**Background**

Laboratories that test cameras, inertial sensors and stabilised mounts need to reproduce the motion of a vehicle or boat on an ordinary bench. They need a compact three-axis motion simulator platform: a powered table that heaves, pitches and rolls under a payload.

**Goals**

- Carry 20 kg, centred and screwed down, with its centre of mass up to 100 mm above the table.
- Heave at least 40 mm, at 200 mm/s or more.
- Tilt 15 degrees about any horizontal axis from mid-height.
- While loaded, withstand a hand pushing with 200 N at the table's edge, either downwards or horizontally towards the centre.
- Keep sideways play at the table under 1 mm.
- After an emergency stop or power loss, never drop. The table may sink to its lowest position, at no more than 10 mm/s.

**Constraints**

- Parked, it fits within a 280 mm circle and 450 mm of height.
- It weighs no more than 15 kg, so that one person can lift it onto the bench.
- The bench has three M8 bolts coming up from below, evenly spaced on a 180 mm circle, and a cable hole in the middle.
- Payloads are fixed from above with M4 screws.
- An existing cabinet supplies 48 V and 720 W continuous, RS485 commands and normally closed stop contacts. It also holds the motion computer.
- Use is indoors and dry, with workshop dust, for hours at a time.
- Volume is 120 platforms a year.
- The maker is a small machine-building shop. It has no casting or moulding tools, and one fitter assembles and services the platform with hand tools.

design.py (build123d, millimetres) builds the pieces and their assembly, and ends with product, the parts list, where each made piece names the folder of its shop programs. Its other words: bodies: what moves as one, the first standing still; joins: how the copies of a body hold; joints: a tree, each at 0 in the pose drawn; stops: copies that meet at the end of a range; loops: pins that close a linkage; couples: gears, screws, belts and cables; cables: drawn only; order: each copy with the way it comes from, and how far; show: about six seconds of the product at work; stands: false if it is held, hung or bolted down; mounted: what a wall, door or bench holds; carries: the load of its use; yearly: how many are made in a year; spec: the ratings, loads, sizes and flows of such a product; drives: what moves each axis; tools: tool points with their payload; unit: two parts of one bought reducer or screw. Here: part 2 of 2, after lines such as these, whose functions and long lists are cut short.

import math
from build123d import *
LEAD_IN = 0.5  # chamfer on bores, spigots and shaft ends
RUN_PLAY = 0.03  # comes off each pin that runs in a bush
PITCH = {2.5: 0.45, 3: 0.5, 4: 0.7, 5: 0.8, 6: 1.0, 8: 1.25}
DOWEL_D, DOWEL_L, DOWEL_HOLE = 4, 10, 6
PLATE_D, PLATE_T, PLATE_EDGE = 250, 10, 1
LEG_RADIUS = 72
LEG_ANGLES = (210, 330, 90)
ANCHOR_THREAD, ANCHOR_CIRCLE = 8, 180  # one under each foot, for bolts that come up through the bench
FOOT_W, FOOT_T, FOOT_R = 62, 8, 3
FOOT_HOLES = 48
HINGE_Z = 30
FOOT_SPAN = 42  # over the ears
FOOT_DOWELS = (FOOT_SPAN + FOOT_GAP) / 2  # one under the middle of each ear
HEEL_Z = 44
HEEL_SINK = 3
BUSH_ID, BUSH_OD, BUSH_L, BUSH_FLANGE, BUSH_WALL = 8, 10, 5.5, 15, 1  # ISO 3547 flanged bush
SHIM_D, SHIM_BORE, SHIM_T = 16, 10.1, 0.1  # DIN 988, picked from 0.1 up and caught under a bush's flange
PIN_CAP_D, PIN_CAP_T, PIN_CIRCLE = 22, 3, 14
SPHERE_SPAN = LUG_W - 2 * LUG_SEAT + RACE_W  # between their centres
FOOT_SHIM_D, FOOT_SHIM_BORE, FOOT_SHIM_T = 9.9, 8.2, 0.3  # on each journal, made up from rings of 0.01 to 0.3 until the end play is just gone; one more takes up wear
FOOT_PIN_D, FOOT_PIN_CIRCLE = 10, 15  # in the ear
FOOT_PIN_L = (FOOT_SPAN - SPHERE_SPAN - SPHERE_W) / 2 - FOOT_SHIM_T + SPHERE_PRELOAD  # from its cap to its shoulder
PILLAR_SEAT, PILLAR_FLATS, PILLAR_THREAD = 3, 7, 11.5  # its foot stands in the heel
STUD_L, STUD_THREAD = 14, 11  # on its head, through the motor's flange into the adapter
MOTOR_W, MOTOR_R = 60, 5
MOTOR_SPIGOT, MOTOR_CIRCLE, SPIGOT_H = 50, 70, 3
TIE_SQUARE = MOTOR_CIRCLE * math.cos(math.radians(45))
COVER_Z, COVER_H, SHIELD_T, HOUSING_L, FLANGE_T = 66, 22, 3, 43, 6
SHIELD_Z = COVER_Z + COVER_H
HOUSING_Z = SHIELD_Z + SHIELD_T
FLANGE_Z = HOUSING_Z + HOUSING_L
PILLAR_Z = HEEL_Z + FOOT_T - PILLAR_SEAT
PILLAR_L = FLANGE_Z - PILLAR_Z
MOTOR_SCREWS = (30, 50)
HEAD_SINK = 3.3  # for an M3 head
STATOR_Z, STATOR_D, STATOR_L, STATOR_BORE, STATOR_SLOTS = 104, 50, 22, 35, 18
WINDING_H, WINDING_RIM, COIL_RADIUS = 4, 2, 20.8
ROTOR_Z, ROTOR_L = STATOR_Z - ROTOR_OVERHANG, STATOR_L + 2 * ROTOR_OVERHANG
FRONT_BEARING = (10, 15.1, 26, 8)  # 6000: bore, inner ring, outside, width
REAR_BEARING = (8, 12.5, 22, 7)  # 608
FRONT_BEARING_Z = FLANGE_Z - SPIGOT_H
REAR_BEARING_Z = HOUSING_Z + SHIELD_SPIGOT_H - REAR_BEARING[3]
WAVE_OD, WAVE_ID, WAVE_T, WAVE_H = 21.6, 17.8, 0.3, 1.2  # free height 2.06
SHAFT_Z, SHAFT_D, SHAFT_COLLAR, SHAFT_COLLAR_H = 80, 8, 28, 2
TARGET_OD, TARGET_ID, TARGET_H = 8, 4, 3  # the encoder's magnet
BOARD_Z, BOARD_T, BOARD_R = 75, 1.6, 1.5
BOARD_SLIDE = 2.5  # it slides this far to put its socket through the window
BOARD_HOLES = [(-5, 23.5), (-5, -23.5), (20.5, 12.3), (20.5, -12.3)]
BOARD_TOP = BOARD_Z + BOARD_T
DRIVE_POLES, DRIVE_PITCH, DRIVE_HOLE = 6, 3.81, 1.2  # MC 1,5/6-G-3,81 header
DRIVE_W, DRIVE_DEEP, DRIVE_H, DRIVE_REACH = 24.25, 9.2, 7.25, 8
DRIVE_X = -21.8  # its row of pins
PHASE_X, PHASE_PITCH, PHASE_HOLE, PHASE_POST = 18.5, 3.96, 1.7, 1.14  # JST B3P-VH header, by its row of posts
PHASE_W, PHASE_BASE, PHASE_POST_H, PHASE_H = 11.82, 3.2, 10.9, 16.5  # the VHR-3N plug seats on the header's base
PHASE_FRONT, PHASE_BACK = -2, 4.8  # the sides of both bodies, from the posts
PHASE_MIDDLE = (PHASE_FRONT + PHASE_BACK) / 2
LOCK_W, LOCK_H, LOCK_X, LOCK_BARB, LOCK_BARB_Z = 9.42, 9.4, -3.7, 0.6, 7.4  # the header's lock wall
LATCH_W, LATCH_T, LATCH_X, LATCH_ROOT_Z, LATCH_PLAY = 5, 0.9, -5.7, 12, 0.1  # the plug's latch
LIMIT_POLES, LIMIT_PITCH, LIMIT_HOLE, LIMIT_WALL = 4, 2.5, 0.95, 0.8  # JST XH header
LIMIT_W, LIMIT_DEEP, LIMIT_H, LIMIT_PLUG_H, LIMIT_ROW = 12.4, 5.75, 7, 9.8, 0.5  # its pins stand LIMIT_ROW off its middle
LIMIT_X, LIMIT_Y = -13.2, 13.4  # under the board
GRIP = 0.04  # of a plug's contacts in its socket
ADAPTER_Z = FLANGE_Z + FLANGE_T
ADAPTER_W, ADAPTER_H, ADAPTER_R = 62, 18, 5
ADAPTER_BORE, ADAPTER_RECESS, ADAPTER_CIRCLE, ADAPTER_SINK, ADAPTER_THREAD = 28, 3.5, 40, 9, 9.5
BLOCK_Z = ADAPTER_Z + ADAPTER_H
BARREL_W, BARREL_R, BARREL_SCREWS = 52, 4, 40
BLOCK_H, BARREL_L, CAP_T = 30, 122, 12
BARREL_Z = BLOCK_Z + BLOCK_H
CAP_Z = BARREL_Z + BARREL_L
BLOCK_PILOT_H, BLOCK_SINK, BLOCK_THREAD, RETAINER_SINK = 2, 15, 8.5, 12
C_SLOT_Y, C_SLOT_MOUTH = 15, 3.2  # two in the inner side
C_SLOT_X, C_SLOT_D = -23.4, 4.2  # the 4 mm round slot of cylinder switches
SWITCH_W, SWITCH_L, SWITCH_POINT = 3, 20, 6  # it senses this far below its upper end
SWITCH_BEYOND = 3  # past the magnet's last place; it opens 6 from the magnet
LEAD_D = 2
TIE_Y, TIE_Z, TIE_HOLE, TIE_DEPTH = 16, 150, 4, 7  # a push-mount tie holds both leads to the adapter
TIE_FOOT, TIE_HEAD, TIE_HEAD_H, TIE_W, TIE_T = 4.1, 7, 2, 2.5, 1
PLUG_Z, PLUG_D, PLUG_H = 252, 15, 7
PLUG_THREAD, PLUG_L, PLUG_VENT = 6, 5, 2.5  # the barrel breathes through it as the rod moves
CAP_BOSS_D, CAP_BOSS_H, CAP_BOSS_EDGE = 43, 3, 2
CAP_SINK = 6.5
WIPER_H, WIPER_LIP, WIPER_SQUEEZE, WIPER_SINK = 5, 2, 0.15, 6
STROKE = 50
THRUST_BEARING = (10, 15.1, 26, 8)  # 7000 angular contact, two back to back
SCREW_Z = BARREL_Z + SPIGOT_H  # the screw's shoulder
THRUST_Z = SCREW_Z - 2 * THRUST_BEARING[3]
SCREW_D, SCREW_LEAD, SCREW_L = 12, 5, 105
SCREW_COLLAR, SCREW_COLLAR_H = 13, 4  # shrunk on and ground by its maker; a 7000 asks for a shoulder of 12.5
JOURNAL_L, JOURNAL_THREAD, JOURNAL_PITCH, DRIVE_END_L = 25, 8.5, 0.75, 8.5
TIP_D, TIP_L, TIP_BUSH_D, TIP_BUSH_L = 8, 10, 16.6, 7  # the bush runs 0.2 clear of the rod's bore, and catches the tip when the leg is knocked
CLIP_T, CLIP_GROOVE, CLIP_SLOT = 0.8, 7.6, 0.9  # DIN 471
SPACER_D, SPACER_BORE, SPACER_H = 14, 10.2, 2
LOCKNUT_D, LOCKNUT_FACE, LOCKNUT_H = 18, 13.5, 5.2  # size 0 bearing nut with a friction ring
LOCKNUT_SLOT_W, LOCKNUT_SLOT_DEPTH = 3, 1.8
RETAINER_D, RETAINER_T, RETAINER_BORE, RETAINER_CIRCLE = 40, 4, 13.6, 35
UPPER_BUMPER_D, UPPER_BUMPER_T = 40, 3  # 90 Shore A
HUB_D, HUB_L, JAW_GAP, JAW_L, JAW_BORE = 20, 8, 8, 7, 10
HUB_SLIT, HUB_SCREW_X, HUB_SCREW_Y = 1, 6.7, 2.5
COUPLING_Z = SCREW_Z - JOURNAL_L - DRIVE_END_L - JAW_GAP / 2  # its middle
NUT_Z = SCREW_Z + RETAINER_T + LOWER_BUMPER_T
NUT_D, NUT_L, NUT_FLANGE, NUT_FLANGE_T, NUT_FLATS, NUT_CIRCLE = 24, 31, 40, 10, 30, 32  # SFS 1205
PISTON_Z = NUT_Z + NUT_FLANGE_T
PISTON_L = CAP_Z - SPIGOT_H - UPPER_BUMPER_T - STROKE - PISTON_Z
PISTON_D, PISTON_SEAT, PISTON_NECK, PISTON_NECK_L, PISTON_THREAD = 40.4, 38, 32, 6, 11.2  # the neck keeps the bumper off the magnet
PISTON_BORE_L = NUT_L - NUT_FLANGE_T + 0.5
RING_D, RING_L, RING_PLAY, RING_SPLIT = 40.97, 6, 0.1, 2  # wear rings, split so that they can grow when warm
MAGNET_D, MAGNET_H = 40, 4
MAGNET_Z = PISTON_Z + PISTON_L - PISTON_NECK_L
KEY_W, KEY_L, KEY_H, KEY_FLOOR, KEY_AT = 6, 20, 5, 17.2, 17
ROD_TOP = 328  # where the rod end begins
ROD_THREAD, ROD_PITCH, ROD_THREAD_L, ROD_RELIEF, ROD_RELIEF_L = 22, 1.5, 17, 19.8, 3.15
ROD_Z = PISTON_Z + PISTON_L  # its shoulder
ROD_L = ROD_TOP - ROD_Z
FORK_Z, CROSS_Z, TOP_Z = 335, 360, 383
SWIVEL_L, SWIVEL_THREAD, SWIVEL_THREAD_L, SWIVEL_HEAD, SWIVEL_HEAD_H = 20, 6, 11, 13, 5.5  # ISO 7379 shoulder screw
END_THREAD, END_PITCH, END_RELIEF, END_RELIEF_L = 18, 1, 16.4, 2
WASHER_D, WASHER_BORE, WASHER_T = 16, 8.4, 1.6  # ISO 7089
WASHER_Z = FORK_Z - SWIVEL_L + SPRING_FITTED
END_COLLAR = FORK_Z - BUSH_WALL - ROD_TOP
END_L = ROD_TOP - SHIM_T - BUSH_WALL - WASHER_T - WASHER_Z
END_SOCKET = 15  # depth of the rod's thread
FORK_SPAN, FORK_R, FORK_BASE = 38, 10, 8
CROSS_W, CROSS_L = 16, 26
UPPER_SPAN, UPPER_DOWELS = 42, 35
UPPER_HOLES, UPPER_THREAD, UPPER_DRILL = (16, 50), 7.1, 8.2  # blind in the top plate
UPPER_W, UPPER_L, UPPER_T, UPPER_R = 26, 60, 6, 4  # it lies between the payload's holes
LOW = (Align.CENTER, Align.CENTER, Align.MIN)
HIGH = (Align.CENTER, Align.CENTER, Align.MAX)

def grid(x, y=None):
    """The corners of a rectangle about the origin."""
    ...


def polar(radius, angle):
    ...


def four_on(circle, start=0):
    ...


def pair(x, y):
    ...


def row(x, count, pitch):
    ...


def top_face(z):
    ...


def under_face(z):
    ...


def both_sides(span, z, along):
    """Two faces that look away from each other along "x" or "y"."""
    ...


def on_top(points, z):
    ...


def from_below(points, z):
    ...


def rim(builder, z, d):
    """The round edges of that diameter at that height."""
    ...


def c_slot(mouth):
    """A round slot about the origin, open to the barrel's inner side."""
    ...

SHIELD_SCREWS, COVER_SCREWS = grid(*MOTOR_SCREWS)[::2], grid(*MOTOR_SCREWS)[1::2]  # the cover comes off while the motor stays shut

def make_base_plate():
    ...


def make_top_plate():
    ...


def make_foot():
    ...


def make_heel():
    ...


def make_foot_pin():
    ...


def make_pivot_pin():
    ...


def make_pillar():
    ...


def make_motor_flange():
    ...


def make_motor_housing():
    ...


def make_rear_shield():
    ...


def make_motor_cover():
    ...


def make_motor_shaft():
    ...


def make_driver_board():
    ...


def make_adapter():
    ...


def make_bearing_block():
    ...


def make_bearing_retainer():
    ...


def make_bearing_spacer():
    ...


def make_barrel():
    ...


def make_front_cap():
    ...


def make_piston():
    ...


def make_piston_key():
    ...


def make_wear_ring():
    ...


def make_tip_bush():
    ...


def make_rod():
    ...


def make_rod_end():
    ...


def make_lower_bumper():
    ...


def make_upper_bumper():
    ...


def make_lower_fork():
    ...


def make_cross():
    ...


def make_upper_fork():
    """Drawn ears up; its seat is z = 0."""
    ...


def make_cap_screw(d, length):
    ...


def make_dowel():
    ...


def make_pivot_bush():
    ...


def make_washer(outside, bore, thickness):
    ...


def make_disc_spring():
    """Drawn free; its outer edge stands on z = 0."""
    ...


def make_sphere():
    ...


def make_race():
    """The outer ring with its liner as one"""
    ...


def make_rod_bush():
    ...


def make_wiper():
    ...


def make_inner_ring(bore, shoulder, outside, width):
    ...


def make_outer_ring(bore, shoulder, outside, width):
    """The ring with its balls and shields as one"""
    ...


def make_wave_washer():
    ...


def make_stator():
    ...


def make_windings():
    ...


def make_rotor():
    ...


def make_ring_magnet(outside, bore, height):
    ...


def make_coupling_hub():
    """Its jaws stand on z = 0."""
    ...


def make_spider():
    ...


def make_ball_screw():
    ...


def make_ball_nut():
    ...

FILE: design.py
def make_locknut():
    with BuildPart() as nut:
        Cylinder(LOCKNUT_D / 2, LOCKNUT_H, align=LOW)
        chamfer(rim(nut, LOCKNUT_H, LOCKNUT_D), (LOCKNUT_D - LOCKNUT_FACE) / 2)
        Hole(THRUST_BEARING[0] / 2)
        with PolarLocations(LOCKNUT_D / 2, 4):  # for the hook spanner
            Box(2 * LOCKNUT_SLOT_DEPTH, LOCKNUT_SLOT_W, LOCKNUT_H, align=LOW, mode=Mode.SUBTRACT)
    return nut.part


def make_circlip():
    inner, lug, band, gap = CLIP_GROOVE / 2, 3.2, 1.5, 1.8
    with BuildPart() as ring:
        with BuildSketch():
            with Locations((0, 0.2 * band)):
                Circle(inner + 0.8 * band)
            Rectangle(gap + 4.8, inner + lug, align=(Align.CENTER, Align.MAX))
            Circle(inner + lug, mode=Mode.INTERSECT)
            Circle(inner, mode=Mode.SUBTRACT)
            Rectangle(gap, inner + 2 * lug, align=(Align.CENTER, Align.MAX), mode=Mode.SUBTRACT)
            with Locations((-2.1, -5.4), (2.1, -5.4)):  # for the pliers
                Circle(0.6, mode=Mode.SUBTRACT)
        extrude(amount=CLIP_T)
    return ring.part


def make_swivel_screw():
    """The end of its shoulder is z = 0."""
    with BuildPart() as screw:
        Cylinder((BUSH_ID - RUN_PLAY) / 2, SWIVEL_L, align=LOW)
        Cylinder(SWIVEL_THREAD / 2, SWIVEL_THREAD_L, align=HIGH)
        with Locations(top_face(SWIVEL_L)):
            Cylinder(SWIVEL_HEAD / 2, SWIVEL_HEAD_H, align=LOW)
        chamfer(rim(screw, SWIVEL_L + SWIVEL_HEAD_H, SWIVEL_HEAD) + rim(screw, -SWIVEL_THREAD_L, SWIVEL_THREAD), LEAD_IN)
        with BuildSketch(Plane.XY.offset(SWIVEL_L + SWIVEL_HEAD_H)):
            RegularPolygon(2, 6, major_radius=False)
        extrude(amount=-3.3, mode=Mode.SUBTRACT)
    return screw.part


def make_grease_plug():
    with BuildPart() as plug:
        Cylinder(PLUG_D / 2, PLUG_H, align=LOW)
        fillet(rim(plug, PLUG_H, PLUG_D), 1.5)
        Cylinder(PLUG_THREAD / 2, PLUG_L, align=HIGH)
        chamfer(rim(plug, -PLUG_L, PLUG_THREAD), LEAD_IN)
        with BuildSketch(Plane.XY.offset(PLUG_H)):
            RegularPolygon(2.5, 6, major_radius=False)
        extrude(amount=-5, mode=Mode.SUBTRACT)
        Hole(PLUG_VENT / 2)
    return plug.part


def make_limit_switch():
    """It drops into the slot from the front, and senses at z = 0. The cam that its screw turns under the slot's lips is left out"""
    with BuildPart() as switch:
        with BuildSketch(Plane.XY.offset(SWITCH_POINT)):
            add(c_slot(SWITCH_W))
            Rectangle(2 * C_SLOT_D, SWITCH_W, mode=Mode.INTERSECT)
        extrude(amount=-SWITCH_L)
        with BuildSketch(Plane.YZ.offset(-BARREL_W / 2 - C_SLOT_X)):  # the screw's socket
            with Locations((0, SWITCH_POINT - SWITCH_W)):
                RegularPolygon(0.75, 6, major_radius=False)
        extrude(amount=1.5, mode=Mode.SUBTRACT)
    return switch.part


def make_lead_tie():
    """Its foot points down from z = 0, with the fins drawn as one"""
    with BuildPart() as tie:
        with BuildSketch(Plane.YZ):
            with Locations((0, TIE_HEAD_H + LEAD_D / 2)):
                SlotCenterToCenter(LEAD_D, LEAD_D + 2 * TIE_T)
                SlotCenterToCenter(LEAD_D, LEAD_D, mode=Mode.SUBTRACT)
        extrude(amount=TIE_W / 2, both=True)
        Cylinder(TIE_HEAD / 2, TIE_HEAD_H, align=LOW)
        Cylinder(TIE_FOOT / 2, TIE_DEPTH - 1, align=HIGH)
        chamfer(rim(tie, 1 - TIE_DEPTH, TIE_FOOT), LEAD_IN)
    return tie.part


def make_drive_socket():
    """It stands on z = 0 over its pins, and opens to -x."""
    pins = row(0, DRIVE_POLES, DRIVE_PITCH)
    with BuildPart() as socket:
        with Locations((DRIVE_DEEP / 2 - DRIVE_REACH, 0, 0)):
            Box(DRIVE_DEEP, DRIVE_W, DRIVE_H, align=LOW)
        with BuildSketch(Plane.YZ.offset(-DRIVE_REACH)):  # the mouth, scalloped below to key the plug
            with Locations((0, 0.6 * DRIVE_H)):
                Rectangle(DRIVE_W - 1.6, 0.55 * DRIVE_H)
            with Locations([(y, 0.36 * DRIVE_H) for _, y in pins]):
                Circle(0.42 * DRIVE_PITCH)
        extrude(amount=DRIVE_REACH - 1, mode=Mode.SUBTRACT)
        with Locations([(-DRIVE_REACH / 2 + 0.5, y, DRIVE_H / 2) for _, y in pins]):
            Box(DRIVE_REACH - 1, 0.8, 0.8)
        with Locations(pins):
            Cylinder(DRIVE_HOLE / 2 - 0.1, 3.4, align=HIGH)
    return socket.part


def make_phase_socket():
    """It stands on z = 0 over its posts, with its lock wall toward -x."""
    wall = LOCK_X + LOCK_BARB
    with BuildPart() as socket:
        with Locations((PHASE_MIDDLE, 0)):
            Box(PHASE_BACK - PHASE_FRONT, PHASE_W, PHASE_BASE, align=LOW)
        with BuildSketch(Plane.XZ):
            Polygon((wall, 0), (PHASE_FRONT, 0), (PHASE_FRONT, LOCK_H), (wall, LOCK_H), (LOCK_X, LOCK_BARB_Z + LOCK_BARB), (LOCK_X, LOCK_BARB_Z), (wall, LOCK_BARB_Z), align=None)
        extrude(amount=LOCK_W / 2, both=True)
        with Locations(row(0, 3, PHASE_PITCH)):
            Box(PHASE_POST, PHASE_POST, PHASE_POST_H, align=LOW)
            Cylinder(PHASE_HOLE / 2 - 0.1, 3.7, align=HIGH)
    return socket.part


def make_phase_plug():
    """Drawn as it sits on its header. Housing and contacts are one"""
    front, arm, hook = PHASE_FRONT + LATCH_PLAY, LOCK_X - LATCH_PLAY, LOCK_BARB_Z - LATCH_PLAY
    with BuildPart() as plug:
        with Locations(((front + PHASE_BACK) / 2, 0, PHASE_BASE)):
            Box(PHASE_BACK - front, PHASE_W, PHASE_H - PHASE_BASE, align=LOW)
        with BuildSketch(Plane.XZ):  # the latch rocks on its root: hook below, thumb lever above
            Polygon((front, LATCH_ROOT_Z), (front, LATCH_ROOT_Z + LATCH_T), (arm, LATCH_ROOT_Z + LATCH_T), (LATCH_X + LATCH_T, PHASE_H), (LATCH_X, PHASE_H), (arm - LATCH_T, LATCH_ROOT_Z + LATCH_T),
                    (arm - LATCH_T, hook - 2 * LATCH_T), (arm, hook - 2 * LATCH_T), (arm + LOCK_BARB, hook - LOCK_BARB), (arm + LOCK_BARB, hook), (arm, hook), (arm, LATCH_ROOT_Z), align=None)
        extrude(amount=LATCH_W / 2, both=True)
        with Locations(row(0, 3, PHASE_PITCH)):
            Box(PHASE_POST - GRIP, PHASE_POST - GRIP, PHASE_POST_H + LEAD_IN, align=LOW, mode=Mode.SUBTRACT)
    return plug.part


def make_limit_socket():
    with BuildPart() as socket:
        Box(LIMIT_DEEP, LIMIT_W, LIMIT_H, align=LOW)
        add(make_limit_plug(0), mode=Mode.SUBTRACT)
        with Locations(row(LIMIT_ROW, LIMIT_POLES, LIMIT_PITCH)):
            Cylinder(LIMIT_HOLE / 2 - 0.1, 3.4, align=HIGH)
    return socket.part


def make_limit_plug(grip=GRIP):
    with BuildPart() as plug:
        with Locations(top_face(2)):
            Box(LIMIT_DEEP - 2 * LIMIT_WALL + grip, LIMIT_W - 2 * LIMIT_WALL + grip, LIMIT_PLUG_H - 2, align=LOW)
            with Locations(pair(LIMIT_DEEP / 2 - LIMIT_WALL, 1.5 * LIMIT_PITCH)):  # its keys
                Box(2 * LIMIT_WALL, 1, LIMIT_PLUG_H - 2, align=LOW)
    return plug.part


# ---- Where the copies stand in a leg
LEGS = [Rot(0, 0, angle) * Pos(LEG_RADIUS, 0, 0) for angle in LEG_ANGLES]
HUB_SCREW = Location((HUB_SCREW_X, -HUB_SCREW_Y, -HUB_L / 2), (90, 0, 0))
HUBS = [top_face(COUPLING_Z - JAW_GAP / 2), Rot(0, 0, 90) * under_face(COUPLING_Z + JAW_GAP / 2)]
PINS = both_sides(FORK_SPAN, CROSS_Z, "x") + both_sides(UPPER_SPAN, CROSS_Z, "y")
FOOT_PINS, SPHERES = (both_sides(span, HINGE_Z, "y") for span in (FOOT_SPAN, SPHERE_SPAN))
FOOT_SHIMS = [pin * under_face(-FOOT_PIN_L) for pin in FOOT_PINS]
SHIMS = both_sides(CROSS_W, CROSS_Z, "x") + both_sides(CROSS_L, CROSS_Z, "y") + [under_face(ROD_TOP - END_L)]
BUSHES = [shim * top_face(SHIM_T) for shim in SHIMS] + [top_face(ROD_TOP + END_COLLAR)]
DOWELS = on_top(pair(0, FOOT_DOWELS / 2), PLATE_T - DOWEL_L / 2) + on_top(pair(0, UPPER_DOWELS / 2), TOP_Z - DOWEL_L / 2)
LIMIT_SOCKET = Pos(LIMIT_X, LIMIT_Y, 0) * Rot(0, 0, -90) * under_face(BOARD_Z)
THRUST_PAIR = [top_face(THRUST_Z + THRUST_BEARING[3]), top_face(THRUST_Z)]
SWITCHES = [Pos(C_SLOT_X, C_SLOT_Y, MAGNET_Z + MAGNET_H / 2 + lift) for lift in (-SWITCH_BEYOND, STROKE + SWITCH_BEYOND)]
LEAD_TIE = Pos(0, TIE_Y, 0) * both_sides(ADAPTER_W, TIE_Z, "x")[1]
# All screws, the pillars, both threads of the rod and the swivel screw are set with medium threadlocker. Pillars and tie screws take 3 N m, retainer screws 0.8.
SCREWS = {  # thread, length, places
    "Foot screw": (5, 16, on_top(grid(FOOT_HOLES), PLATE_T + FOOT_T)),
    "Pin screw": (3, 8, [pin * spot for pins, circle in ((PINS, PIN_CIRCLE), (FOOT_PINS, FOOT_PIN_CIRCLE)) for pin in pins for spot in on_top(four_on(circle), PIN_CAP_T)]),
    "Tie screw": (5, 12, from_below(grid(TIE_SQUARE), HEEL_Z + HEEL_SINK)),
    "Shield screw": (3, 8, from_below(SHIELD_SCREWS, SHIELD_Z)),
    "Cover screw": (3, 35, from_below(COVER_SCREWS, COVER_Z)),
    "Board screw": (2.5, 6, on_top(BOARD_HOLES, BOARD_TOP)),
    "Flange screw": (3, 10, on_top(grid(*MOTOR_SCREWS), ADAPTER_Z - HEAD_SINK)),
    "Hub screw": (2.5, 8, [hub * HUB_SCREW for hub in HUBS]),
    "Adapter screw": (4, 16, from_below(four_on(ADAPTER_CIRCLE), ADAPTER_Z + ADAPTER_SINK)),
    "Block screw": (5, 25, from_below(grid(BARREL_SCREWS), BLOCK_Z + BLOCK_SINK)),
    "Retainer screw": (3, 25, from_below(four_on(RETAINER_CIRCLE, 45), BLOCK_Z + RETAINER_SINK)),
    "Nut screw": (4, 20, from_below(four_on(NUT_CIRCLE, 45), NUT_Z)),
    "Cap screw": (5, 16, on_top(grid(BARREL_SCREWS), CAP_Z + CAP_T - CAP_SINK)),
    "Fork screw": (4, 12, from_below(grid(*UPPER_HOLES), TOP_Z - UPPER_T)),
}


def in_legs(piece, *places):
    """The piece at these places, or heights, in each leg."""
    return [leg * (place if isinstance(place, Location) else top_face(place)) * piece for leg in LEGS for place in places]


def screws(name):
    d, length, places = SCREWS[name]
    return in_legs(make_cap_screw(d, length), *places)


if __name__ == "__main__":
    assembly = Compound(children=[
        top_face(0) * make_base_plate(),  # Base plate-1
        top_face(TOP_Z) * make_top_plate(),  # Top plate-1
        *in_legs(make_foot(), PLATE_T),  # Foot
        *in_legs(make_heel(), HEEL_Z),  # Heel
        *in_legs(make_race(), *SPHERES),  # Foot bearing outer
        *in_legs(make_sphere(), *SPHERES),  # Foot bearing inner
        *in_legs(make_washer(FOOT_SHIM_D, FOOT_SHIM_BORE, FOOT_SHIM_T), *FOOT_SHIMS),  # Foot shim
        *in_legs(make_foot_pin(), *FOOT_PINS),  # Foot pin
        *in_legs(make_pivot_pin(), *PINS),  # Pivot pin
        *in_legs(make_pivot_bush(), *BUSHES),  # Pivot bush
        *in_legs(make_washer(SHIM_D, SHIM_BORE, SHIM_T), *SHIMS),  # Bush shim
        *in_legs(make_dowel(), *DOWELS),  # Dowel
        *in_legs(make_pillar(), *on_top(grid(TIE_SQUARE), PILLAR_Z)),  # Pillar
        *in_legs(make_motor_cover(), COVER_Z),  # Motor cover
        *in_legs(make_driver_board(), BOARD_Z),  # Driver board
        *in_legs(make_drive_socket(), Pos(DRIVE_X, 0, BOARD_TOP)),  # Drive socket
        *in_legs(make_phase_socket(), Pos(PHASE_X, 0, BOARD_TOP)),  # Phase socket
        *in_legs(make_phase_plug(), Pos(PHASE_X, 0, BOARD_TOP)),  # Phase plug
        *in_legs(make_limit_socket(), LIMIT_SOCKET),  # Limit socket
        *in_legs(make_limit_plug(), LIMIT_SOCKET),  # Limit plug
        *in_legs(make_rear_shield(), SHIELD_Z),  # Rear shield
        *in_legs(make_wave_washer(), REAR_BEARING_Z - WAVE_H),  # Wave washer
        *in_legs(make_outer_ring(*REAR_BEARING), REAR_BEARING_Z),  # Rear bearing outer
        *in_legs(make_inner_ring(*REAR_BEARING), REAR_BEARING_Z),  # Rear bearing inner
        *in_legs(make_motor_housing(), HOUSING_Z),  # Motor housing
        *in_legs(make_stator(), STATOR_Z),  # Stator
        *in_legs(make_windings(), STATOR_Z),  # Stator windings
        *in_legs(make_rotor(), ROTOR_Z),  # Rotor
        *in_legs(make_motor_shaft(), SHAFT_Z),  # Motor shaft
        *in_legs(make_ring_magnet(TARGET_OD, TARGET_ID, TARGET_H), SHAFT_Z),  # Encoder magnet
        *in_legs(make_outer_ring(*FRONT_BEARING), FRONT_BEARING_Z),  # Front bearing outer
        *in_legs(make_inner_ring(*FRONT_BEARING), FRONT_BEARING_Z),  # Front bearing inner
        *in_legs(make_motor_flange(), FLANGE_Z),  # Motor flange
        *in_legs(make_coupling_hub(), *HUBS),  # Coupling hub
        *in_legs(make_spider(), COUPLING_Z),  # Coupling spider
        *in_legs(make_adapter(), ADAPTER_Z),  # Adapter
        *in_legs(make_bearing_block(), BLOCK_Z),  # Bearing block
        *in_legs(make_locknut(), THRUST_Z - SPACER_H - LOCKNUT_H),  # Locknut
        *in_legs(make_bearing_spacer(), THRUST_Z - SPACER_H),  # Bearing spacer
        *in_legs(make_outer_ring(*THRUST_BEARING), *THRUST_PAIR),  # Screw bearing outer
        *in_legs(make_inner_ring(*THRUST_BEARING), *THRUST_PAIR),  # Screw bearing inner
        *in_legs(make_bearing_retainer(), SCREW_Z),  # Bearing retainer
        *in_legs(make_lower_bumper(), SCREW_Z + RETAINER_T),  # Lower bumper
        *in_legs(make_ball_screw(), SCREW_Z),  # Ball screw
        *in_legs(make_ball_nut(), NUT_Z),  # Ball nut
        *in_legs(make_tip_bush(), SCREW_Z + SCREW_L),  # Tip bush
        *in_legs(make_circlip(), SCREW_Z + SCREW_L + TIP_BUSH_L),  # Circlip
        *in_legs(make_piston(), PISTON_Z),  # Piston
        *in_legs(make_piston_key(), *both_sides(2 * KEY_FLOOR, PISTON_Z + KEY_AT, "x")),  # Piston key
        *in_legs(make_wear_ring(), PISTON_Z + RING_PLAY, MAGNET_Z - RING_L - RING_PLAY),  # Wear ring
        *in_legs(make_ring_magnet(MAGNET_D, PISTON_NECK + RING_PLAY, MAGNET_H), MAGNET_Z),  # Piston magnet
        *in_legs(make_rod(), ROD_Z),  # Rod
        *in_legs(make_barrel(), BARREL_Z),  # Barrel
        *in_legs(make_limit_switch(), *SWITCHES),  # Limit switch
        *in_legs(make_lead_tie(), LEAD_TIE),  # Lead tie
        *in_legs(make_grease_plug(), both_sides(BARREL_W, PLUG_Z, "y")[1]),  # Grease plug
        *in_legs(make_upper_bumper(), CAP_Z - SPIGOT_H - UPPER_BUMPER_T),  # Upper bumper
        *in_legs(make_front_cap(), CAP_Z),  # Front cap
        *in_legs(make_rod_bush(), CAP_Z - SPIGOT_H),  # Rod bush
        *in_legs(make_wiper(), CAP_Z + CAP_T + CAP_BOSS_H - WIPER_SINK),  # Wiper
        *in_legs(make_rod_end(), ROD_TOP),  # Rod end
        *in_legs(make_swivel_screw(), under_face(FORK_Z)),  # Swivel screw
        *in_legs(make_washer(WASHER_D, WASHER_BORE, WASHER_T), WASHER_Z),  # Swivel washer
        *in_legs(make_disc_spring(), under_face(WASHER_Z)),  # Swivel spring
        *in_legs(make_lower_fork(), FORK_Z),  # Lower fork
        *in_legs(make_cross(), CROSS_Z),  # Cross
        *in_legs(make_upper_fork(), under_face(TOP_Z)),  # Upper fork
        *screws("Foot screw"),  # Foot screw
        *screws("Pin screw"),  # Pin screw
        *screws("Tie screw"),  # Tie screw
        *screws("Shield screw"),  # Shield screw
        *screws("Cover screw"),  # Cover screw
        *screws("Board screw"),  # Board screw
        *screws("Flange screw"),  # Flange screw
        *screws("Hub screw"),  # Hub screw
        *screws("Adapter screw"),  # Adapter screw
        *screws("Block screw"),  # Block screw
        *screws("Retainer screw"),  # Retainer screw
        *screws("Nut screw"),  # Nut screw
        *screws("Cap screw"),  # Cap screw
        *screws("Fork screw"),  # Fork screw
    ])


# ---- The product
MOTOR_RATED, MOTOR_PEAK, MOTOR_RPM, SCREW_EFFICIENCY = 0.64, 1.27, 3000, 0.9  # N m, N m, a minute
NEWTONS_PER_NM = 2000 * math.pi * SCREW_EFFICIENCY / SCREW_LEAD
PAYLOAD, PUSH = 20, 200  # kg; N of a hand on the plate's rim
FOOT_SWING, SWIVEL_SWING, ROLL_SWING, PITCH_SWING = 3, 7, 25, 30  # the passive joints have no stops of their own: the strokes keep them within these
PHASE_WIRE_D, PHASE_DROP, PHASE_ARC = 1.7, 3, 20  # 0.75 mm2 in FEP; past its bend a lead sinks this far into the trough, and goes round by this angle
PHASE_LEADS = [(5.2, 65, 23, 300), (6, 90, 21.5, 280), (5.2, 114, 20, 320)]  # radius and heading of its bend, radius of its lane, angle of its coil
LEAD_STEP, LEAD_GAP = 14, 0.2  # a switch lead takes this length to leave its slot, and lies this far off a face
UP, DOWN = [0, 0, 1], [0, 0, -1]
PER_LEG = {
    "Pivot pin": len(PINS), "Pivot bush": len(BUSHES), "Bush shim": len(SHIMS), "Dowel": len(DOWELS), "Pillar": 4,
    **dict.fromkeys(["Foot bearing outer", "Foot bearing inner", "Foot shim", "Foot pin", "Limit switch", "Coupling hub", "Screw bearing outer", "Screw bearing inner", "Piston key", "Wear ring"], 2),
    **{name: len(places) for name, (_, _, places) in SCREWS.items()},
}


def made(name, material, finish, **more):
    return {name: {"folder": name.lower().replace(" ", "_"), "material": material, "finish": finish, **more}}


def bought(name, what, material, finish, grams, **more):
    return {name: {"bought": what, "material": material, "finish": finish, "grams": grams, **more}}


def thread(male, d, pitch, start, end, at=(0, 0)):
    return {"male": male, "d": d, "pitch": pitch, "from": [*at, start], "to": [*at, end]}


ALU, PROFILE, STEEL, ACETAL = "aluminium 6061-T6", "aluminium 6063-T6", "steel C45", "acetal (POM)"
SILVER, GOLD, BLACK = "#d8d9da anodised aluminium", "#d4a558 anodised aluminium", "blackened steel"
MOTOR_KIT = "frameless servo motor 50 x 22, bore 26, 48 V, 0.64 N m at 3000 rpm, 4.8 A"
SCREW_KIT = "ball screw and nut 12 x 5, thread 101 long, static 6.5 kN, collar and ends machined by its maker"
THRUST_KIT = "angular contact ball bearing 7000, 10 x 26 x 8, sealed"
SPHERE_KIT = "spherical plain bearing GE 8 C, 8 x 16 x 8, PTFE lined, dynamic 5.85 kN"
pieces = {
    **made("Base plate", ALU, SILVER),
    **made("Top plate", ALU, SILVER),
    **made("Foot", STEEL, BLACK),
    **made("Heel", STEEL, BLACK),
    **made("Pivot pin", "alloy steel 42CrMo4", "#48484a phosphated steel"),
    **made("Foot pin", "alloy steel 42CrMo4", "#48484a phosphated steel"),
    **made("Pillar", "structural steel S355", "nickel", threads=[thread(True, 5, PITCH[5], PILLAR_L + STUD_L, PILLAR_L + STUD_L - STUD_THREAD), thread(False, 5, PITCH[5], 0, PILLAR_THREAD)]),
    **made("Motor cover", ALU, GOLD),
    **made("Driver board", "FR4", "green"),
    **made("Rear shield", ALU, GOLD),
    **made("Motor housing", PROFILE, GOLD),
    **made("Motor shaft", STEEL, "bright steel"),
    **made("Motor flange", ALU, GOLD),
    **made("Adapter", ALU, SILVER, threads=[thread(False, 5, PITCH[5], 0, ADAPTER_THREAD, at) for at in grid(TIE_SQUARE)]),
    **made("Bearing block", ALU, SILVER),
    **made("Bearing spacer", STEEL, "bright steel"),
    **made("Bearing retainer", STEEL, BLACK),
    **made("Lower bumper", "rubber NBR", "black rubber"),
    **made("Upper bumper", "rubber NBR", "black rubber"),
    **made("Tip bush", ACETAL, "white plastic"),
    **made("Piston", ALU, "aluminium", threads=[thread(False, ROD_THREAD, ROD_PITCH, PISTON_L, PISTON_BORE_L)]),
    **made("Piston key", ACETAL, "white plastic"),
    **made("Wear ring", ACETAL, "white plastic"),
    **made("Rod", STEEL, "chrome", threads=[thread(True, ROD_THREAD, ROD_PITCH, -ROD_THREAD_L, -ROD_RELIEF_L), thread(False, END_THREAD, END_PITCH, ROD_L, ROD_L - END_SOCKET)]),
    **made("Barrel", PROFILE, SILVER),
    **made("Front cap", ALU, SILVER),
    **made("Rod end", "stainless steel 303", "stainless steel", threads=[thread(True, END_THREAD, END_PITCH, -END_L, -END_RELIEF_L)]),
    **made("Lower fork", STEEL, BLACK),
    **made("Cross", STEEL, BLACK),
    **made("Upper fork", STEEL, BLACK),
    **bought("Stator", MOTOR_KIT, "laminated silicon steel", "steel", 120),
    **bought("Stator windings", MOTOR_KIT, "copper, potted", "copper", 55),
    **bought("Rotor", MOTOR_KIT, "steel ring with neodymium magnets", "nickel", 70),
    **bought("Ball screw", SCREW_KIT, "bearing steel", "bright steel", 105, threads=[thread(True, SCREW_D, SCREW_LEAD, SCREW_COLLAR_H, SCREW_L), thread(True, THRUST_BEARING[0], JOURNAL_PITCH, -JOURNAL_L, JOURNAL_THREAD - JOURNAL_L)]),
    **bought("Ball nut", SCREW_KIT, "bearing steel", "grey steel", 113, threads=[thread(False, SCREW_D, SCREW_LEAD, 0, NUT_L)]),
    **bought("Screw bearing outer", THRUST_KIT, "bearing steel", "bright steel", 15),
    **bought("Screw bearing inner", THRUST_KIT, "bearing steel", "bright steel", 6),
    **bought("Locknut", "self-locking bearing nut M10x0.75, 18 x 5.2, with friction ring", STEEL, "bright steel", 5, threads=[thread(False, THRUST_BEARING[0], JOURNAL_PITCH, 0, LOCKNUT_H)]),

    **bought("Coupling hub", "jaw coupling clamp hub 20, bore 8, 3 N m", "aluminium", "aluminium", 7,
             threads=[{"male": False, "d": 2.5, "pitch": PITCH[2.5], "from": [HUB_SCREW_X, HUB_SLIT / 2, -HUB_L / 2], "to": [HUB_SCREW_X, 7, -HUB_L / 2]}]),
    **bought("Coupling spider", "jaw coupling spider 20, 98 Shore A", "polyurethane rubber", "red plastic", 2),
    **bought("Foot bearing outer", SPHERE_KIT, "steel with PTFE composite lining", "bright steel", 3),
    **bought("Foot bearing inner", SPHERE_KIT, "bearing steel", "chrome", 4),
    **bought("Foot shim", "precision shim ring 8 x 10 x 0.3, hard stainless, sold from 0.01 thick", "stainless spring steel 301", "stainless steel", 0.06),
    **bought("Bush shim", "shim ring 10 x 16 x 0.1, steel, DIN 988", "steel strip, cold rolled", "steel", 0.096),
    **bought("Swivel spring", "disc spring DIN 2093 B, 16 x 8.2 x 0.6, 410 N", "spring steel 51CrV4", "phosphated, dark grey", 0.7, flexible=True),
    **bought("Pivot bush", "flanged composite bush 8 x 10 x 5.5, flange 15", "mild steel strip with sintered bronze and PTFE lining", "bronze", 1.9),
    **bought("Rod bush", "wrapped composite bush 25 x 28 x 10", "mild steel strip with sintered bronze and PTFE lining", "bronze", 9),
    **bought("Wiper", "rod wiper 25 x 32 x 5/7, metal cased", "rubber NBR", "black rubber", 3),
    **bought("Wave washer", "wave spring washer for bearing 608, 21.6 x 17.8 x 0.3, 30 N", "spring steel", "bright steel", 0.28, flexible=True),
    **bought("Circlip", "shaft circlip DIN 471 8 x 0.8, groove 7.6 x 0.9", "spring steel", "blackened spring steel", 0.24, flexible=True),
    **bought("Encoder magnet", "ring magnet 8 x 4 x 3, magnetised across, neodymium", "neodymium magnet", "nickel", 0.85),
    **bought("Piston magnet", "bonded ring magnet 40 x 32 x 4, magnetised along", "bonded neodymium magnet", "dark grey plastic", 10),
    **bought("Swivel screw", "shoulder screw 8 x 20, M6, ISO 7379, 12.9", "alloy steel 12.9", BLACK, 15, threads=[thread(True, SWIVEL_THREAD, PITCH[SWIVEL_THREAD], 0, -SWIVEL_THREAD_L)]),
    **bought("Grease plug", "vented screw plug M6 with felt filter, head 15, hexagon socket 5", "PA6", "black plastic", 1.5, threads=[thread(True, PLUG_THREAD, PITCH[PLUG_THREAD], 0, -PLUG_L)]),
    **bought("Limit switch", "magnetic reed limit switch for a 4 mm round slot, drop-in with screw clamp, normally closed, opens at 6 mT, 30 V 0.1 A, with lead", "PA6", "grey plastic", 2.5),
    **bought("Lead tie", "push-mount cable tie 2.5 wide, fir-tree foot for a 4 mm blind hole", "PA6", "white plastic", 0.3),
    **bought("Drive socket", "supply and signal socket, pluggable terminal header MC 1,5/6-G-3,81, 160 V 8 A", "PBT", "green plastic", 1.8),
    **bought("Phase socket", "JST VH header B3P-VH, 250 V 10 A", "PA6", "white plastic", 0.9),
    **bought("Phase plug", "JST VH latching plug VHR-3N with crimp contacts, 250 V 10 A", "PA6", "white plastic", 1.2),
    **bought("Limit socket", "JST XH header B4B-XH-A, 250 V 3 A", "PA6", "white plastic", 0.4),
    **bought("Limit plug", "JST XH plug XHP-4, 250 V 3 A", "PA6", "white plastic", 0.5),
    "Front bearing outer": {"bought": "BEARING 6000"},
    "Front bearing inner": {"bought": "BEARING 6000"},
    "Rear bearing outer": {"bought": "BEARING 608"},
    "Rear bearing inner": {"bought": "BEARING 608"},
    "Swivel washer": {"bought": "ISO7089 M8"},
    "Dowel": {"bought": f"ISO2338 {DOWEL_D}x{DOWEL_L}"},
    **{name: {"bought": f"ISO4762 M{d}x{length}", "finish": BLACK} for name, (d, length, _) in SCREWS.items()},
}


class Leg:
    """The names of one leg's copies, and its points and directions in the product."""

    def __init__(self, number):
        self.number, self.place = number, LEGS[number - 1]

    def __call__(self, name, *which):
        count = PER_LEG.get(name, 1)
        return [f"{name}-{(self.number - 1) * count + k + 1}" for k in which or range(count)]

    def all(self, *names):
        return [copy for name in names for copy in self(name)]

    def one(self, name, which=0):
        return self(name, which)[0]

    def named(self, word):
        return f"{word} {self.number}"

    def point(self, x, y, z):
        return list((self.place * Pos(x, y, z)).position)

    def way(self, x, y, z=0):
        return list(Vector(self.point(x, y, z)) - Vector(self.point(0, 0, 0)))

    def normal(self, place):
        return self.way(*Plane(place).z_dir)

    def pins(self, *which):
        """These pivot pins with their screws."""
        return self("Pivot pin", *which) + self.pin_screws(*which)

    def pin_screws(self, *which):
        """The foot pins are counted after the pivot pins."""
        return self("Pin screw", *(4 * k + j for k in which for j in range(4)))


legs = [Leg(number) for number in (1, 2, 3)]


def leg_bodies(leg):
    return {
        leg.named("cylinder"): leg.all(
            "Heel", "Foot bearing outer", "Pillar", "Tie screw", "Motor cover", "Cover screw", "Driver board", "Board screw", "Drive socket", "Phase socket", "Phase plug", "Limit socket", "Limit plug",
            "Rear shield", "Shield screw", "Wave washer", "Rear bearing outer", "Motor housing", "Stator", "Stator windings", "Front bearing outer", "Motor flange", "Flange screw",
            "Adapter", "Adapter screw", "Bearing block", "Block screw", "Screw bearing outer", "Bearing retainer", "Retainer screw", "Lower bumper",
            "Barrel", "Limit switch", "Lead tie", "Grease plug", "Upper bumper", "Front cap", "Cap screw", "Rod bush", "Wiper"),
        leg.named("spindle"): leg.all(
            "Motor shaft", "Rotor", "Encoder magnet", "Rear bearing inner", "Front bearing inner", "Coupling hub", "Hub screw", "Coupling spider",
            "Ball screw", "Locknut", "Bearing spacer", "Screw bearing inner", "Tip bush", "Circlip"),
        leg.named("rod"): leg.all("Rod", "Ball nut", "Nut screw", "Piston", "Piston key", "Wear ring", "Piston magnet", "Rod end") + leg("Pivot bush", 4, 5) + leg("Bush shim", 4),
        leg.named("fork"): leg.all("Lower fork", "Swivel screw", "Swivel spring", "Swivel washer") + leg.pins(0, 1),
        leg.named("cross"): leg("Cross") + leg("Pivot bush", 0, 1, 2, 3) + leg("Bush shim", 0, 1, 2, 3),
    }


def leg_joins(leg):
    table = [
        ("press", leg("Dowel", 0, 1), "Foot"), ("press", leg("Dowel", 2, 3), "Upper fork"),
        ("press", leg("Foot bearing outer"), "Heel"), ("press", leg("Pivot bush", 0, 1, 2, 3), "Cross"), ("press", leg("Pivot bush", 4, 5), "Rod end"),
        ("press", leg.all("Rod bush", "Wiper"), "Front cap"), ("press", leg("Piston key"), "Piston"), ("press", leg("Lead tie"), "Adapter"),
        ("press", leg.all("Front bearing inner", "Rear bearing inner"), "Motor shaft"), ("snap", leg("Phase plug"), "Phase socket"), ("press", leg("Limit plug"), "Limit socket"),
        ("glue", leg.all("Rotor", "Encoder magnet"), "Motor shaft"), ("glue", leg("Stator"), "Motor housing"), ("glue", leg("Front bearing outer"), "Motor flange"), ("glue", leg("Piston magnet"), "Piston"),
        ("glue", leg("Lower bumper"), "Bearing retainer"), ("glue", leg("Upper bumper"), "Front cap"),
        ("solder", leg.all("Drive socket", "Phase socket", "Limit socket"), "Driver board"),
        ("clamp", leg("Coupling hub", 0), "Motor shaft"), ("clamp", leg("Coupling hub", 1), "Ball screw"), ("clamp", leg("Limit switch"), "Barrel"),
    ]
    return [[copy, leg.one(host), how] for how, copies, host in table for copy in copies]


def leg_joints(leg):
    def hinge(name, on, moves, z, axis, swing):
        return {"name": leg.named(name), "type": "hinge", "on": on, "moves": moves, "at": leg.point(0, 0, z), "axis": axis, **({"range": [-swing, swing]} if swing else {})}

    cylinder, rod, fork, cross = (leg.named(body) for body in ("cylinder", "rod", "fork", "cross"))
    return [
        hinge("foot", "base", cylinder, HINGE_Z, leg.way(0, 1), FOOT_SWING),
        {"name": leg.named("leg"), "type": "slide", "on": cylinder, "moves": rod, "at": leg.point(0, 0, CAP_Z), "axis": UP, "range": [0, STROKE]},
        hinge("motor", cylinder, leg.named("spindle"), SCREW_Z, UP, None),
        hinge("swivel", rod, fork, ROD_TOP, UP, SWIVEL_SWING),
        hinge("radial pin", fork, cross, CROSS_Z, leg.way(1, 0), ROLL_SWING),
        hinge("tangent pin", cross, "platform", CROSS_Z, leg.way(0, 1), PITCH_SWING),
    ][:None if leg.number == 1 else -1]  # on the other two legs the upper pins close a loop


def leg_cables(leg):
    """The switch leads stay outside, on the leg's inner side. The phase leads lie slack round the outside of the shield's trough, and close in on its core as the plug is drawn out."""
    def cable(d, finish, points):
        return {"d": d, "finish": finish, "through": [[leg.named("cylinder"), leg.point(*at), leg.way(*way)] for at, way in points]}

    def limit_lead(switch, leaves, side):
        lane, pole, plug = TIE_Y + side * LEAD_D / 2, LIMIT_X + side * LIMIT_PITCH, BOARD_Z - LIMIT_PLUG_H
        barrel, motor = (-(width + LEAD_D) / 2 - LEAD_GAP for width in (BARREL_W, MOTOR_W))
        tie = -(ADAPTER_W + LEAD_D) / 2 - TIE_HEAD_H
        down = [(C_SLOT_X, C_SLOT_Y, switch.position.Z + SWITCH_POINT - SWITCH_L), (C_SLOT_X, C_SLOT_Y, leaves + LEAD_STEP), (barrel, C_SLOT_Y, leaves), (barrel, lane, leaves - LEAD_STEP),
                (tie, lane, BLOCK_Z), (tie, lane, ADAPTER_Z), (motor, lane, STATOR_Z), (motor, lane, plug)]
        bend = [(((motor + pole) / 2, (lane + LIMIT_Y) / 2, plug - (pole - motor) / 2), (1, 0)), ((pole, LIMIT_Y, plug), UP)]
        return cable(LEAD_D, "grey plastic", [(at, DOWN) for at in down] + bend)

    def phase_lead(pole, lead, colour):
        bend, heading, lane, coil = lead
        start = Vector(*pole, BOARD_TOP + PHASE_H) + Vector(PHASE_MIDDLE, 0, 0)
        crest = start + Vector(*polar(bend, heading), bend)
        arc = [(math.degrees(math.atan2(crest.Y, crest.X)) + PHASE_ARC, crest.Z), *((angle, crest.Z - PHASE_DROP) for angle in range(5 * PHASE_ARC, coil - PHASE_ARC, PHASE_ARC))]
        slack = [((*polar(lane, angle), z), polar(1, angle + 90)) for angle, z in arc]
        end = ((*polar(COIL_RADIUS, coil), STATOR_Z - WINDING_H + 0.5), (*polar(1, coil + 90), 1))
        return cable(PHASE_WIRE_D, colour, [(start, UP), (crest, polar(1, heading)), *slack, end])

    return [*map(limit_lead, SWITCHES, (BARREL_Z + LEAD_STEP, SWITCHES[0].position.Z + LEAD_STEP), (-1, 1)),
            *map(phase_lead, row(PHASE_X, 3, PHASE_PITCH), PHASE_LEADS, ("red plastic", "yellow plastic", "blue plastic"))]


def put(copies, way=None, travel=30):
    return {"put": copies, **({"from": way, "travel": travel} if way else {})}


def fit_pins(leg, *which):
    return [step for k in which for step in (put(leg("Pivot pin", k), leg.normal(PINS[k]), 20), put(leg.pin_screws(k), leg.normal(PINS[k]), 12))]


def fit_foot_pins(leg):
    return [put(copies, leg.normal(pin), 20) for k, pin in enumerate(FOOT_PINS) for copies in (["@" + leg.named(f"foot pin {'ab'[k]}")], leg.pin_screws(len(PINS) + k))]


def leg_order(leg):
    """The groups of one leg, from the smallest to the whole leg."""
    def group(name, *steps):
        return {"group": leg.named(name), "steps": list(steps)}

    def built(name):
        return ["@" + leg.named(name)]

    def bushes(*which):
        return [put(leg(name, k), leg.normal(BUSHES[k]), 8) for k in which for name in ("Bush shim", "Pivot bush") if k < PER_LEG[name]]

    def hub(k, way):
        return [put(leg("Coupling hub", k), way, 15), put(leg("Hub screw", k), leg.normal(HUBS[k] * HUB_SCREW), 15)]

    return [
        group("board", put(leg("Driver board")), put(leg.all("Drive socket", "Phase socket"), UP, 10), put(leg("Limit socket"), DOWN, 10)),
        group("drive", put(leg("Motor cover")), {"put": built("board"), "path": [leg.way(BOARD_SLIDE, 0), [0, 0, 25]]}, put(leg("Board screw"), UP, 25),
              put(leg("Phase plug"), UP, 15)),  # it hangs on the phase leads, 30 mm out of the shield, and is latched with the cover held under the motor
        group("shaft", put(leg("Motor shaft")), put(leg("Rotor"), UP, 55), put(leg.all("Front bearing inner", "Front bearing outer"), UP, 25),
              put(leg.all("Rear bearing inner", "Rear bearing outer"), DOWN, 20), put(leg("Encoder magnet"), DOWN, 8)),
        group("servo", put(leg("Motor housing")), put(leg.all("Stator", "Stator windings"), UP, 60),  # clocked by eye: the slack leads bear 15 degrees either way
              put(leg("Rear shield"), DOWN, 20), put(leg("Shield screw"), DOWN, 12),  # the phase leads go through its window, and their crimped contacts click into the plug
              put(leg("Wave washer"), UP, 55), put(built("shaft"), UP, 60), put(leg("Motor flange"), UP, 25), put(leg("Flange screw"), UP, 15),
              *hub(0, UP), put(leg("Coupling spider"), UP, 12)),
        group("piston", put(leg("Piston")), put(leg("Wear ring", 0), DOWN, 10), put(leg("Wear ring", 1), UP, 15), put(leg("Piston magnet"), UP, 10),
              put(leg("Piston key", 0), leg.way(1, 0), 8), put(leg("Piston key", 1), leg.way(-1, 0), 8)),
        group("retainer", put(leg("Bearing retainer")), put(leg("Lower bumper"), UP, 8)),
        group("screw", put(leg.all("Ball screw", "Ball nut")), put(built("piston"), UP, 100), put(leg("Nut screw"), DOWN, 50), put(built("retainer"), DOWN, 50),
              *(put(leg("Screw bearing inner", k) + leg("Screw bearing outer", k), DOWN, 40) for k in (0, 1)), put(leg("Bearing spacer"), DOWN, 25), put(leg("Locknut"), DOWN, 20),
              *hub(1, DOWN), put(leg("Tip bush"), UP, 15), put(leg("Circlip"), UP, 8), put(leg("Rod"), UP, 75)),
        group("barrel", put(leg("Barrel")), put(leg("Grease plug"), leg.way(0, -1), 10)),
        group("cap", put(leg("Front cap")), put(leg("Rod bush"), DOWN, 15), put(leg("Wiper"), UP, 10), put(leg("Upper bumper"), DOWN, 8)),
        group("heel", put(leg("Heel")), *(put(leg("Foot bearing outer", k) + leg("Foot bearing inner", k), leg.normal(place), 12) for k, place in enumerate(SPHERES))),
        *(group(f"foot pin {'ab'[k]}", put(leg("Foot pin", k)), put(leg("Foot shim", k), leg.normal(FOOT_SHIMS[k]), 12)) for k in (0, 1)),
        group("swivel screw", put(leg("Swivel screw")), put(leg("Swivel spring"), UP, 35), put(leg("Swivel washer"), UP, 35)),
        group("swivel", put(leg("Rod end")), *bushes(4, 5), put(leg("Lower fork"), UP, 10), put(built("swivel screw"), DOWN, 35)),
        group("cross", put(leg("Cross")), *bushes(0, 1, 2, 3)),
        group("whole leg", put(built("screw")), put(leg("Bearing block"), DOWN, 45), put(leg("Retainer screw"), DOWN, 45), put(built("barrel"), UP, 145), put(leg("Block screw"), DOWN, 45),
              put(built("cap"), UP, 30), put(leg("Cap screw"), UP, 25), put(leg("Adapter"), DOWN, 15), put(leg("Adapter screw"), DOWN, 30), put(built("servo"), DOWN, 25),
              put(leg("Pillar"), DOWN, 85), put(built("drive"), DOWN, 45), put(leg("Cover screw"), DOWN, 40),
              put(leg("Limit switch"), leg.way(-1, 0), 8), put(leg("Limit plug"), DOWN, 10), put(leg("Lead tie"), leg.way(-1, 0), 10),  # both switches come wired to their plug
              put(built("heel"), DOWN, 10), put(leg("Tie screw"), DOWN, 20), put(built("swivel"), UP, 25), put(built("cross"), UP, 25), *fit_pins(leg, 0, 1)),
        group("foot", put(leg("Foot")), put(leg("Dowel", 0, 1), DOWN, 8)),
        group("upper fork", put(leg("Upper fork")), put(leg("Dowel", 2, 3), UP, 8)),
    ]


def each(name):
    return [copy for leg in legs for copy in leg(name)]


def groups(name):
    return ["@" + leg.named(name) for leg in legs]


def strokes(a, b, c, seconds):
    return {"move": {leg.named("leg"): value for leg, value in zip(legs, (a, b, c))}, "seconds": seconds}


product = {
    "name": "Three-axis motion simulator platform",
    "yearly": 120,
    "pieces": pieces,
    "stands": False, "mounted": ["Base plate-1"],  # loose, 40 N on the plate's rim would tip it: three M8 bolts hold it to the bench
    "bodies": {
        "base": ["Base plate-1"] + [copy for leg in legs for copy in leg.all("Foot", "Foot screw", "Foot pin", "Foot shim", "Foot bearing inner") + leg("Dowel", 0, 1) + leg.pin_screws(4, 5)],
        **{name: copies for leg in legs for name, copies in leg_bodies(leg).items()},
        "platform": ["Top plate-1"] + [copy for leg in legs for copy in leg.all("Upper fork", "Fork screw") + leg("Dowel", 2, 3) + leg.pins(2, 3)],
    },
    "joins": [join for leg in legs for join in leg_joins(leg)],
    "joints": [joint for leg in legs for joint in leg_joints(leg)],
    "loops": [{"between": [leg.named("cross"), "platform"], "at": leg.point(0, side * (CROSS_L - BUSH_L) / 2, CROSS_Z), "axis": leg.way(0, 1)} for leg in legs[1:] for side in (1, -1)],
    "couples": [{"follows": leg.named("motor"), "drive": leg.named("leg"), "ratio": -360 / SCREW_LEAD, "between": leg.all("Ball screw", "Ball nut"), "unit": True} for leg in legs],
    "stops": [{"joint": leg.named("leg"), "at": at, "between": leg.all(*meet)} for leg in legs for at, meet in ((0, ("Ball nut", "Lower bumper")), (STROKE, ("Piston", "Upper bumper")))],
    "drives": [{"joint": leg.named("leg"), "by": leg.all("Stator", "Rotor"), "rated": round(MOTOR_RATED * NEWTONS_PER_NM), "peak": round(MOTOR_PEAK * NEWTONS_PER_NM),
                "speed": MOTOR_RPM * SCREW_LEAD / 60, "brake": False} for leg in legs],
    "tools": [{"on": "Top plate-1", "at": [0, 0, TOP_Z + PLATE_T], "payload_kg": PAYLOAD}],
    "carries": [{"on": ["Top plate-1"], "newtons": round(PAYLOAD * 9.81)}],
    # Supply, contactor, braking resistor, motion computer and stop button stand in a cabinet of their own; the wiring ends at each motor's Drive socket.
    # 48 V, 5 A rated a leg, which the drive limits to 8 A: from the cabinet, Drive socket poles 1 and 2, through the board's 10 A fuse to its three half bridges.
    # Its DC link is two polymer cans and eleven ceramics, 76 uF at 48 V; at the rated current each can takes 0.85 A of ripple, and is rated 1.5.
    # 12 V, 0.1 A: from the board's step-down converter, for the stop loop and, through it, the gate drivers. 3.3 V, 0.06 A: from its regulator, for controller, encoder, current amplifiers and RS485.
    # Motor: the half bridges, Phase socket and latching plug (10 A), three phase leads of 0.75 mm2, 4.8 A rated and 9.6 A peak. There is no fan.
    # Phase currents: an amplifier under each 5 milliohm shunt reads it through two tracks of its own, and gives the controller 0.1 V an ampere about 1.65 V.
    # Encoder: the angle chip in the middle of the board reads the Encoder magnet; it has no cable. Commands: RS485 on poles 3 and 4, behind a TVS array at the socket.
    # Limit switches: a two-core lead each, down the leg's inner side to the Limit plug under the cover, and on to an input of the controller.
    # Each is slid along its slot until it opens 3 mm before its bumper; the controller homes on the lower one, and goes on past either only slowly.
    # Stop button: one normally closed contact a leg, on poles 5 and 6. Open, it takes the gate drivers' supply away and pulls their shutdown pins low; the controller only reads it.
    # There is no brake, and the screws don't lock themselves. With the loop open or the supply gone, three transistors short the windings
    # from a capacitor of their own, and the plate creeps onto its bumpers at about 3 mm/s. The payload is screwed to the plate's twelve M4.
    "cables": [cable for leg in legs for cable in leg_cables(leg)],
    # A leg comes out by the four pins of its foot and upper fork, all sliding fits. With the heel off, the cover and its board
    # draw back 30 mm on the phase leads' slack, and a finger unlatches the plug; the motor stays shut.
    "order": [
        *(group for leg in legs for group in leg_order(leg)),
        {"group": "top", "steps": [put(["Top plate-1"]), put(groups("upper fork")[:1], DOWN, 10), put(groups("upper fork")[1:2], DOWN, 10), put(groups("upper fork")[2:], DOWN, 10), put(each("Fork screw"), DOWN, 40)]},
        put(["Base plate-1"]),
        *(put([foot], UP, 10) for foot in groups("foot")),
        put(each("Foot screw"), UP, 35),
        *(step for leg, whole in zip(legs, groups("whole leg")) for step in (put([whole], UP, 30), *fit_foot_pins(leg))),
        put(["@top"], UP, 30),
        *(step for leg in legs for step in fit_pins(leg, 2, 3)),
    ],
    "show": [
        strokes(25, 25, 25, 0.8), strokes(15, 15, 45, 0.7), strokes(35, 35, 5, 0.9), strokes(42, 8, 25, 0.8),
        strokes(8, 42, 25, 0.9), strokes(STROKE, STROKE, STROKE, 0.9), strokes(0, 0, 0, 1.0),
    ],
    "spec": {"size": [PLATE_D, PLATE_D, TOP_Z + PLATE_T], "grams": 13000, "volts": 48, "watts": 720,
             "mates": [["Base plate-1", f"M{ANCHOR_THREAD}"], ["Base plate-1", f"PCD {ANCHOR_CIRCLE}"], ["Top plate-1", "M4"]],
             "loads": [{"on": "Top plate-1", "newtons": PUSH, "way": way, "at": [*polar(PLATE_D / 2, -90), TOP_Z + PLATE_T]} for way in (DOWN, [0, 1, 0])]},
}
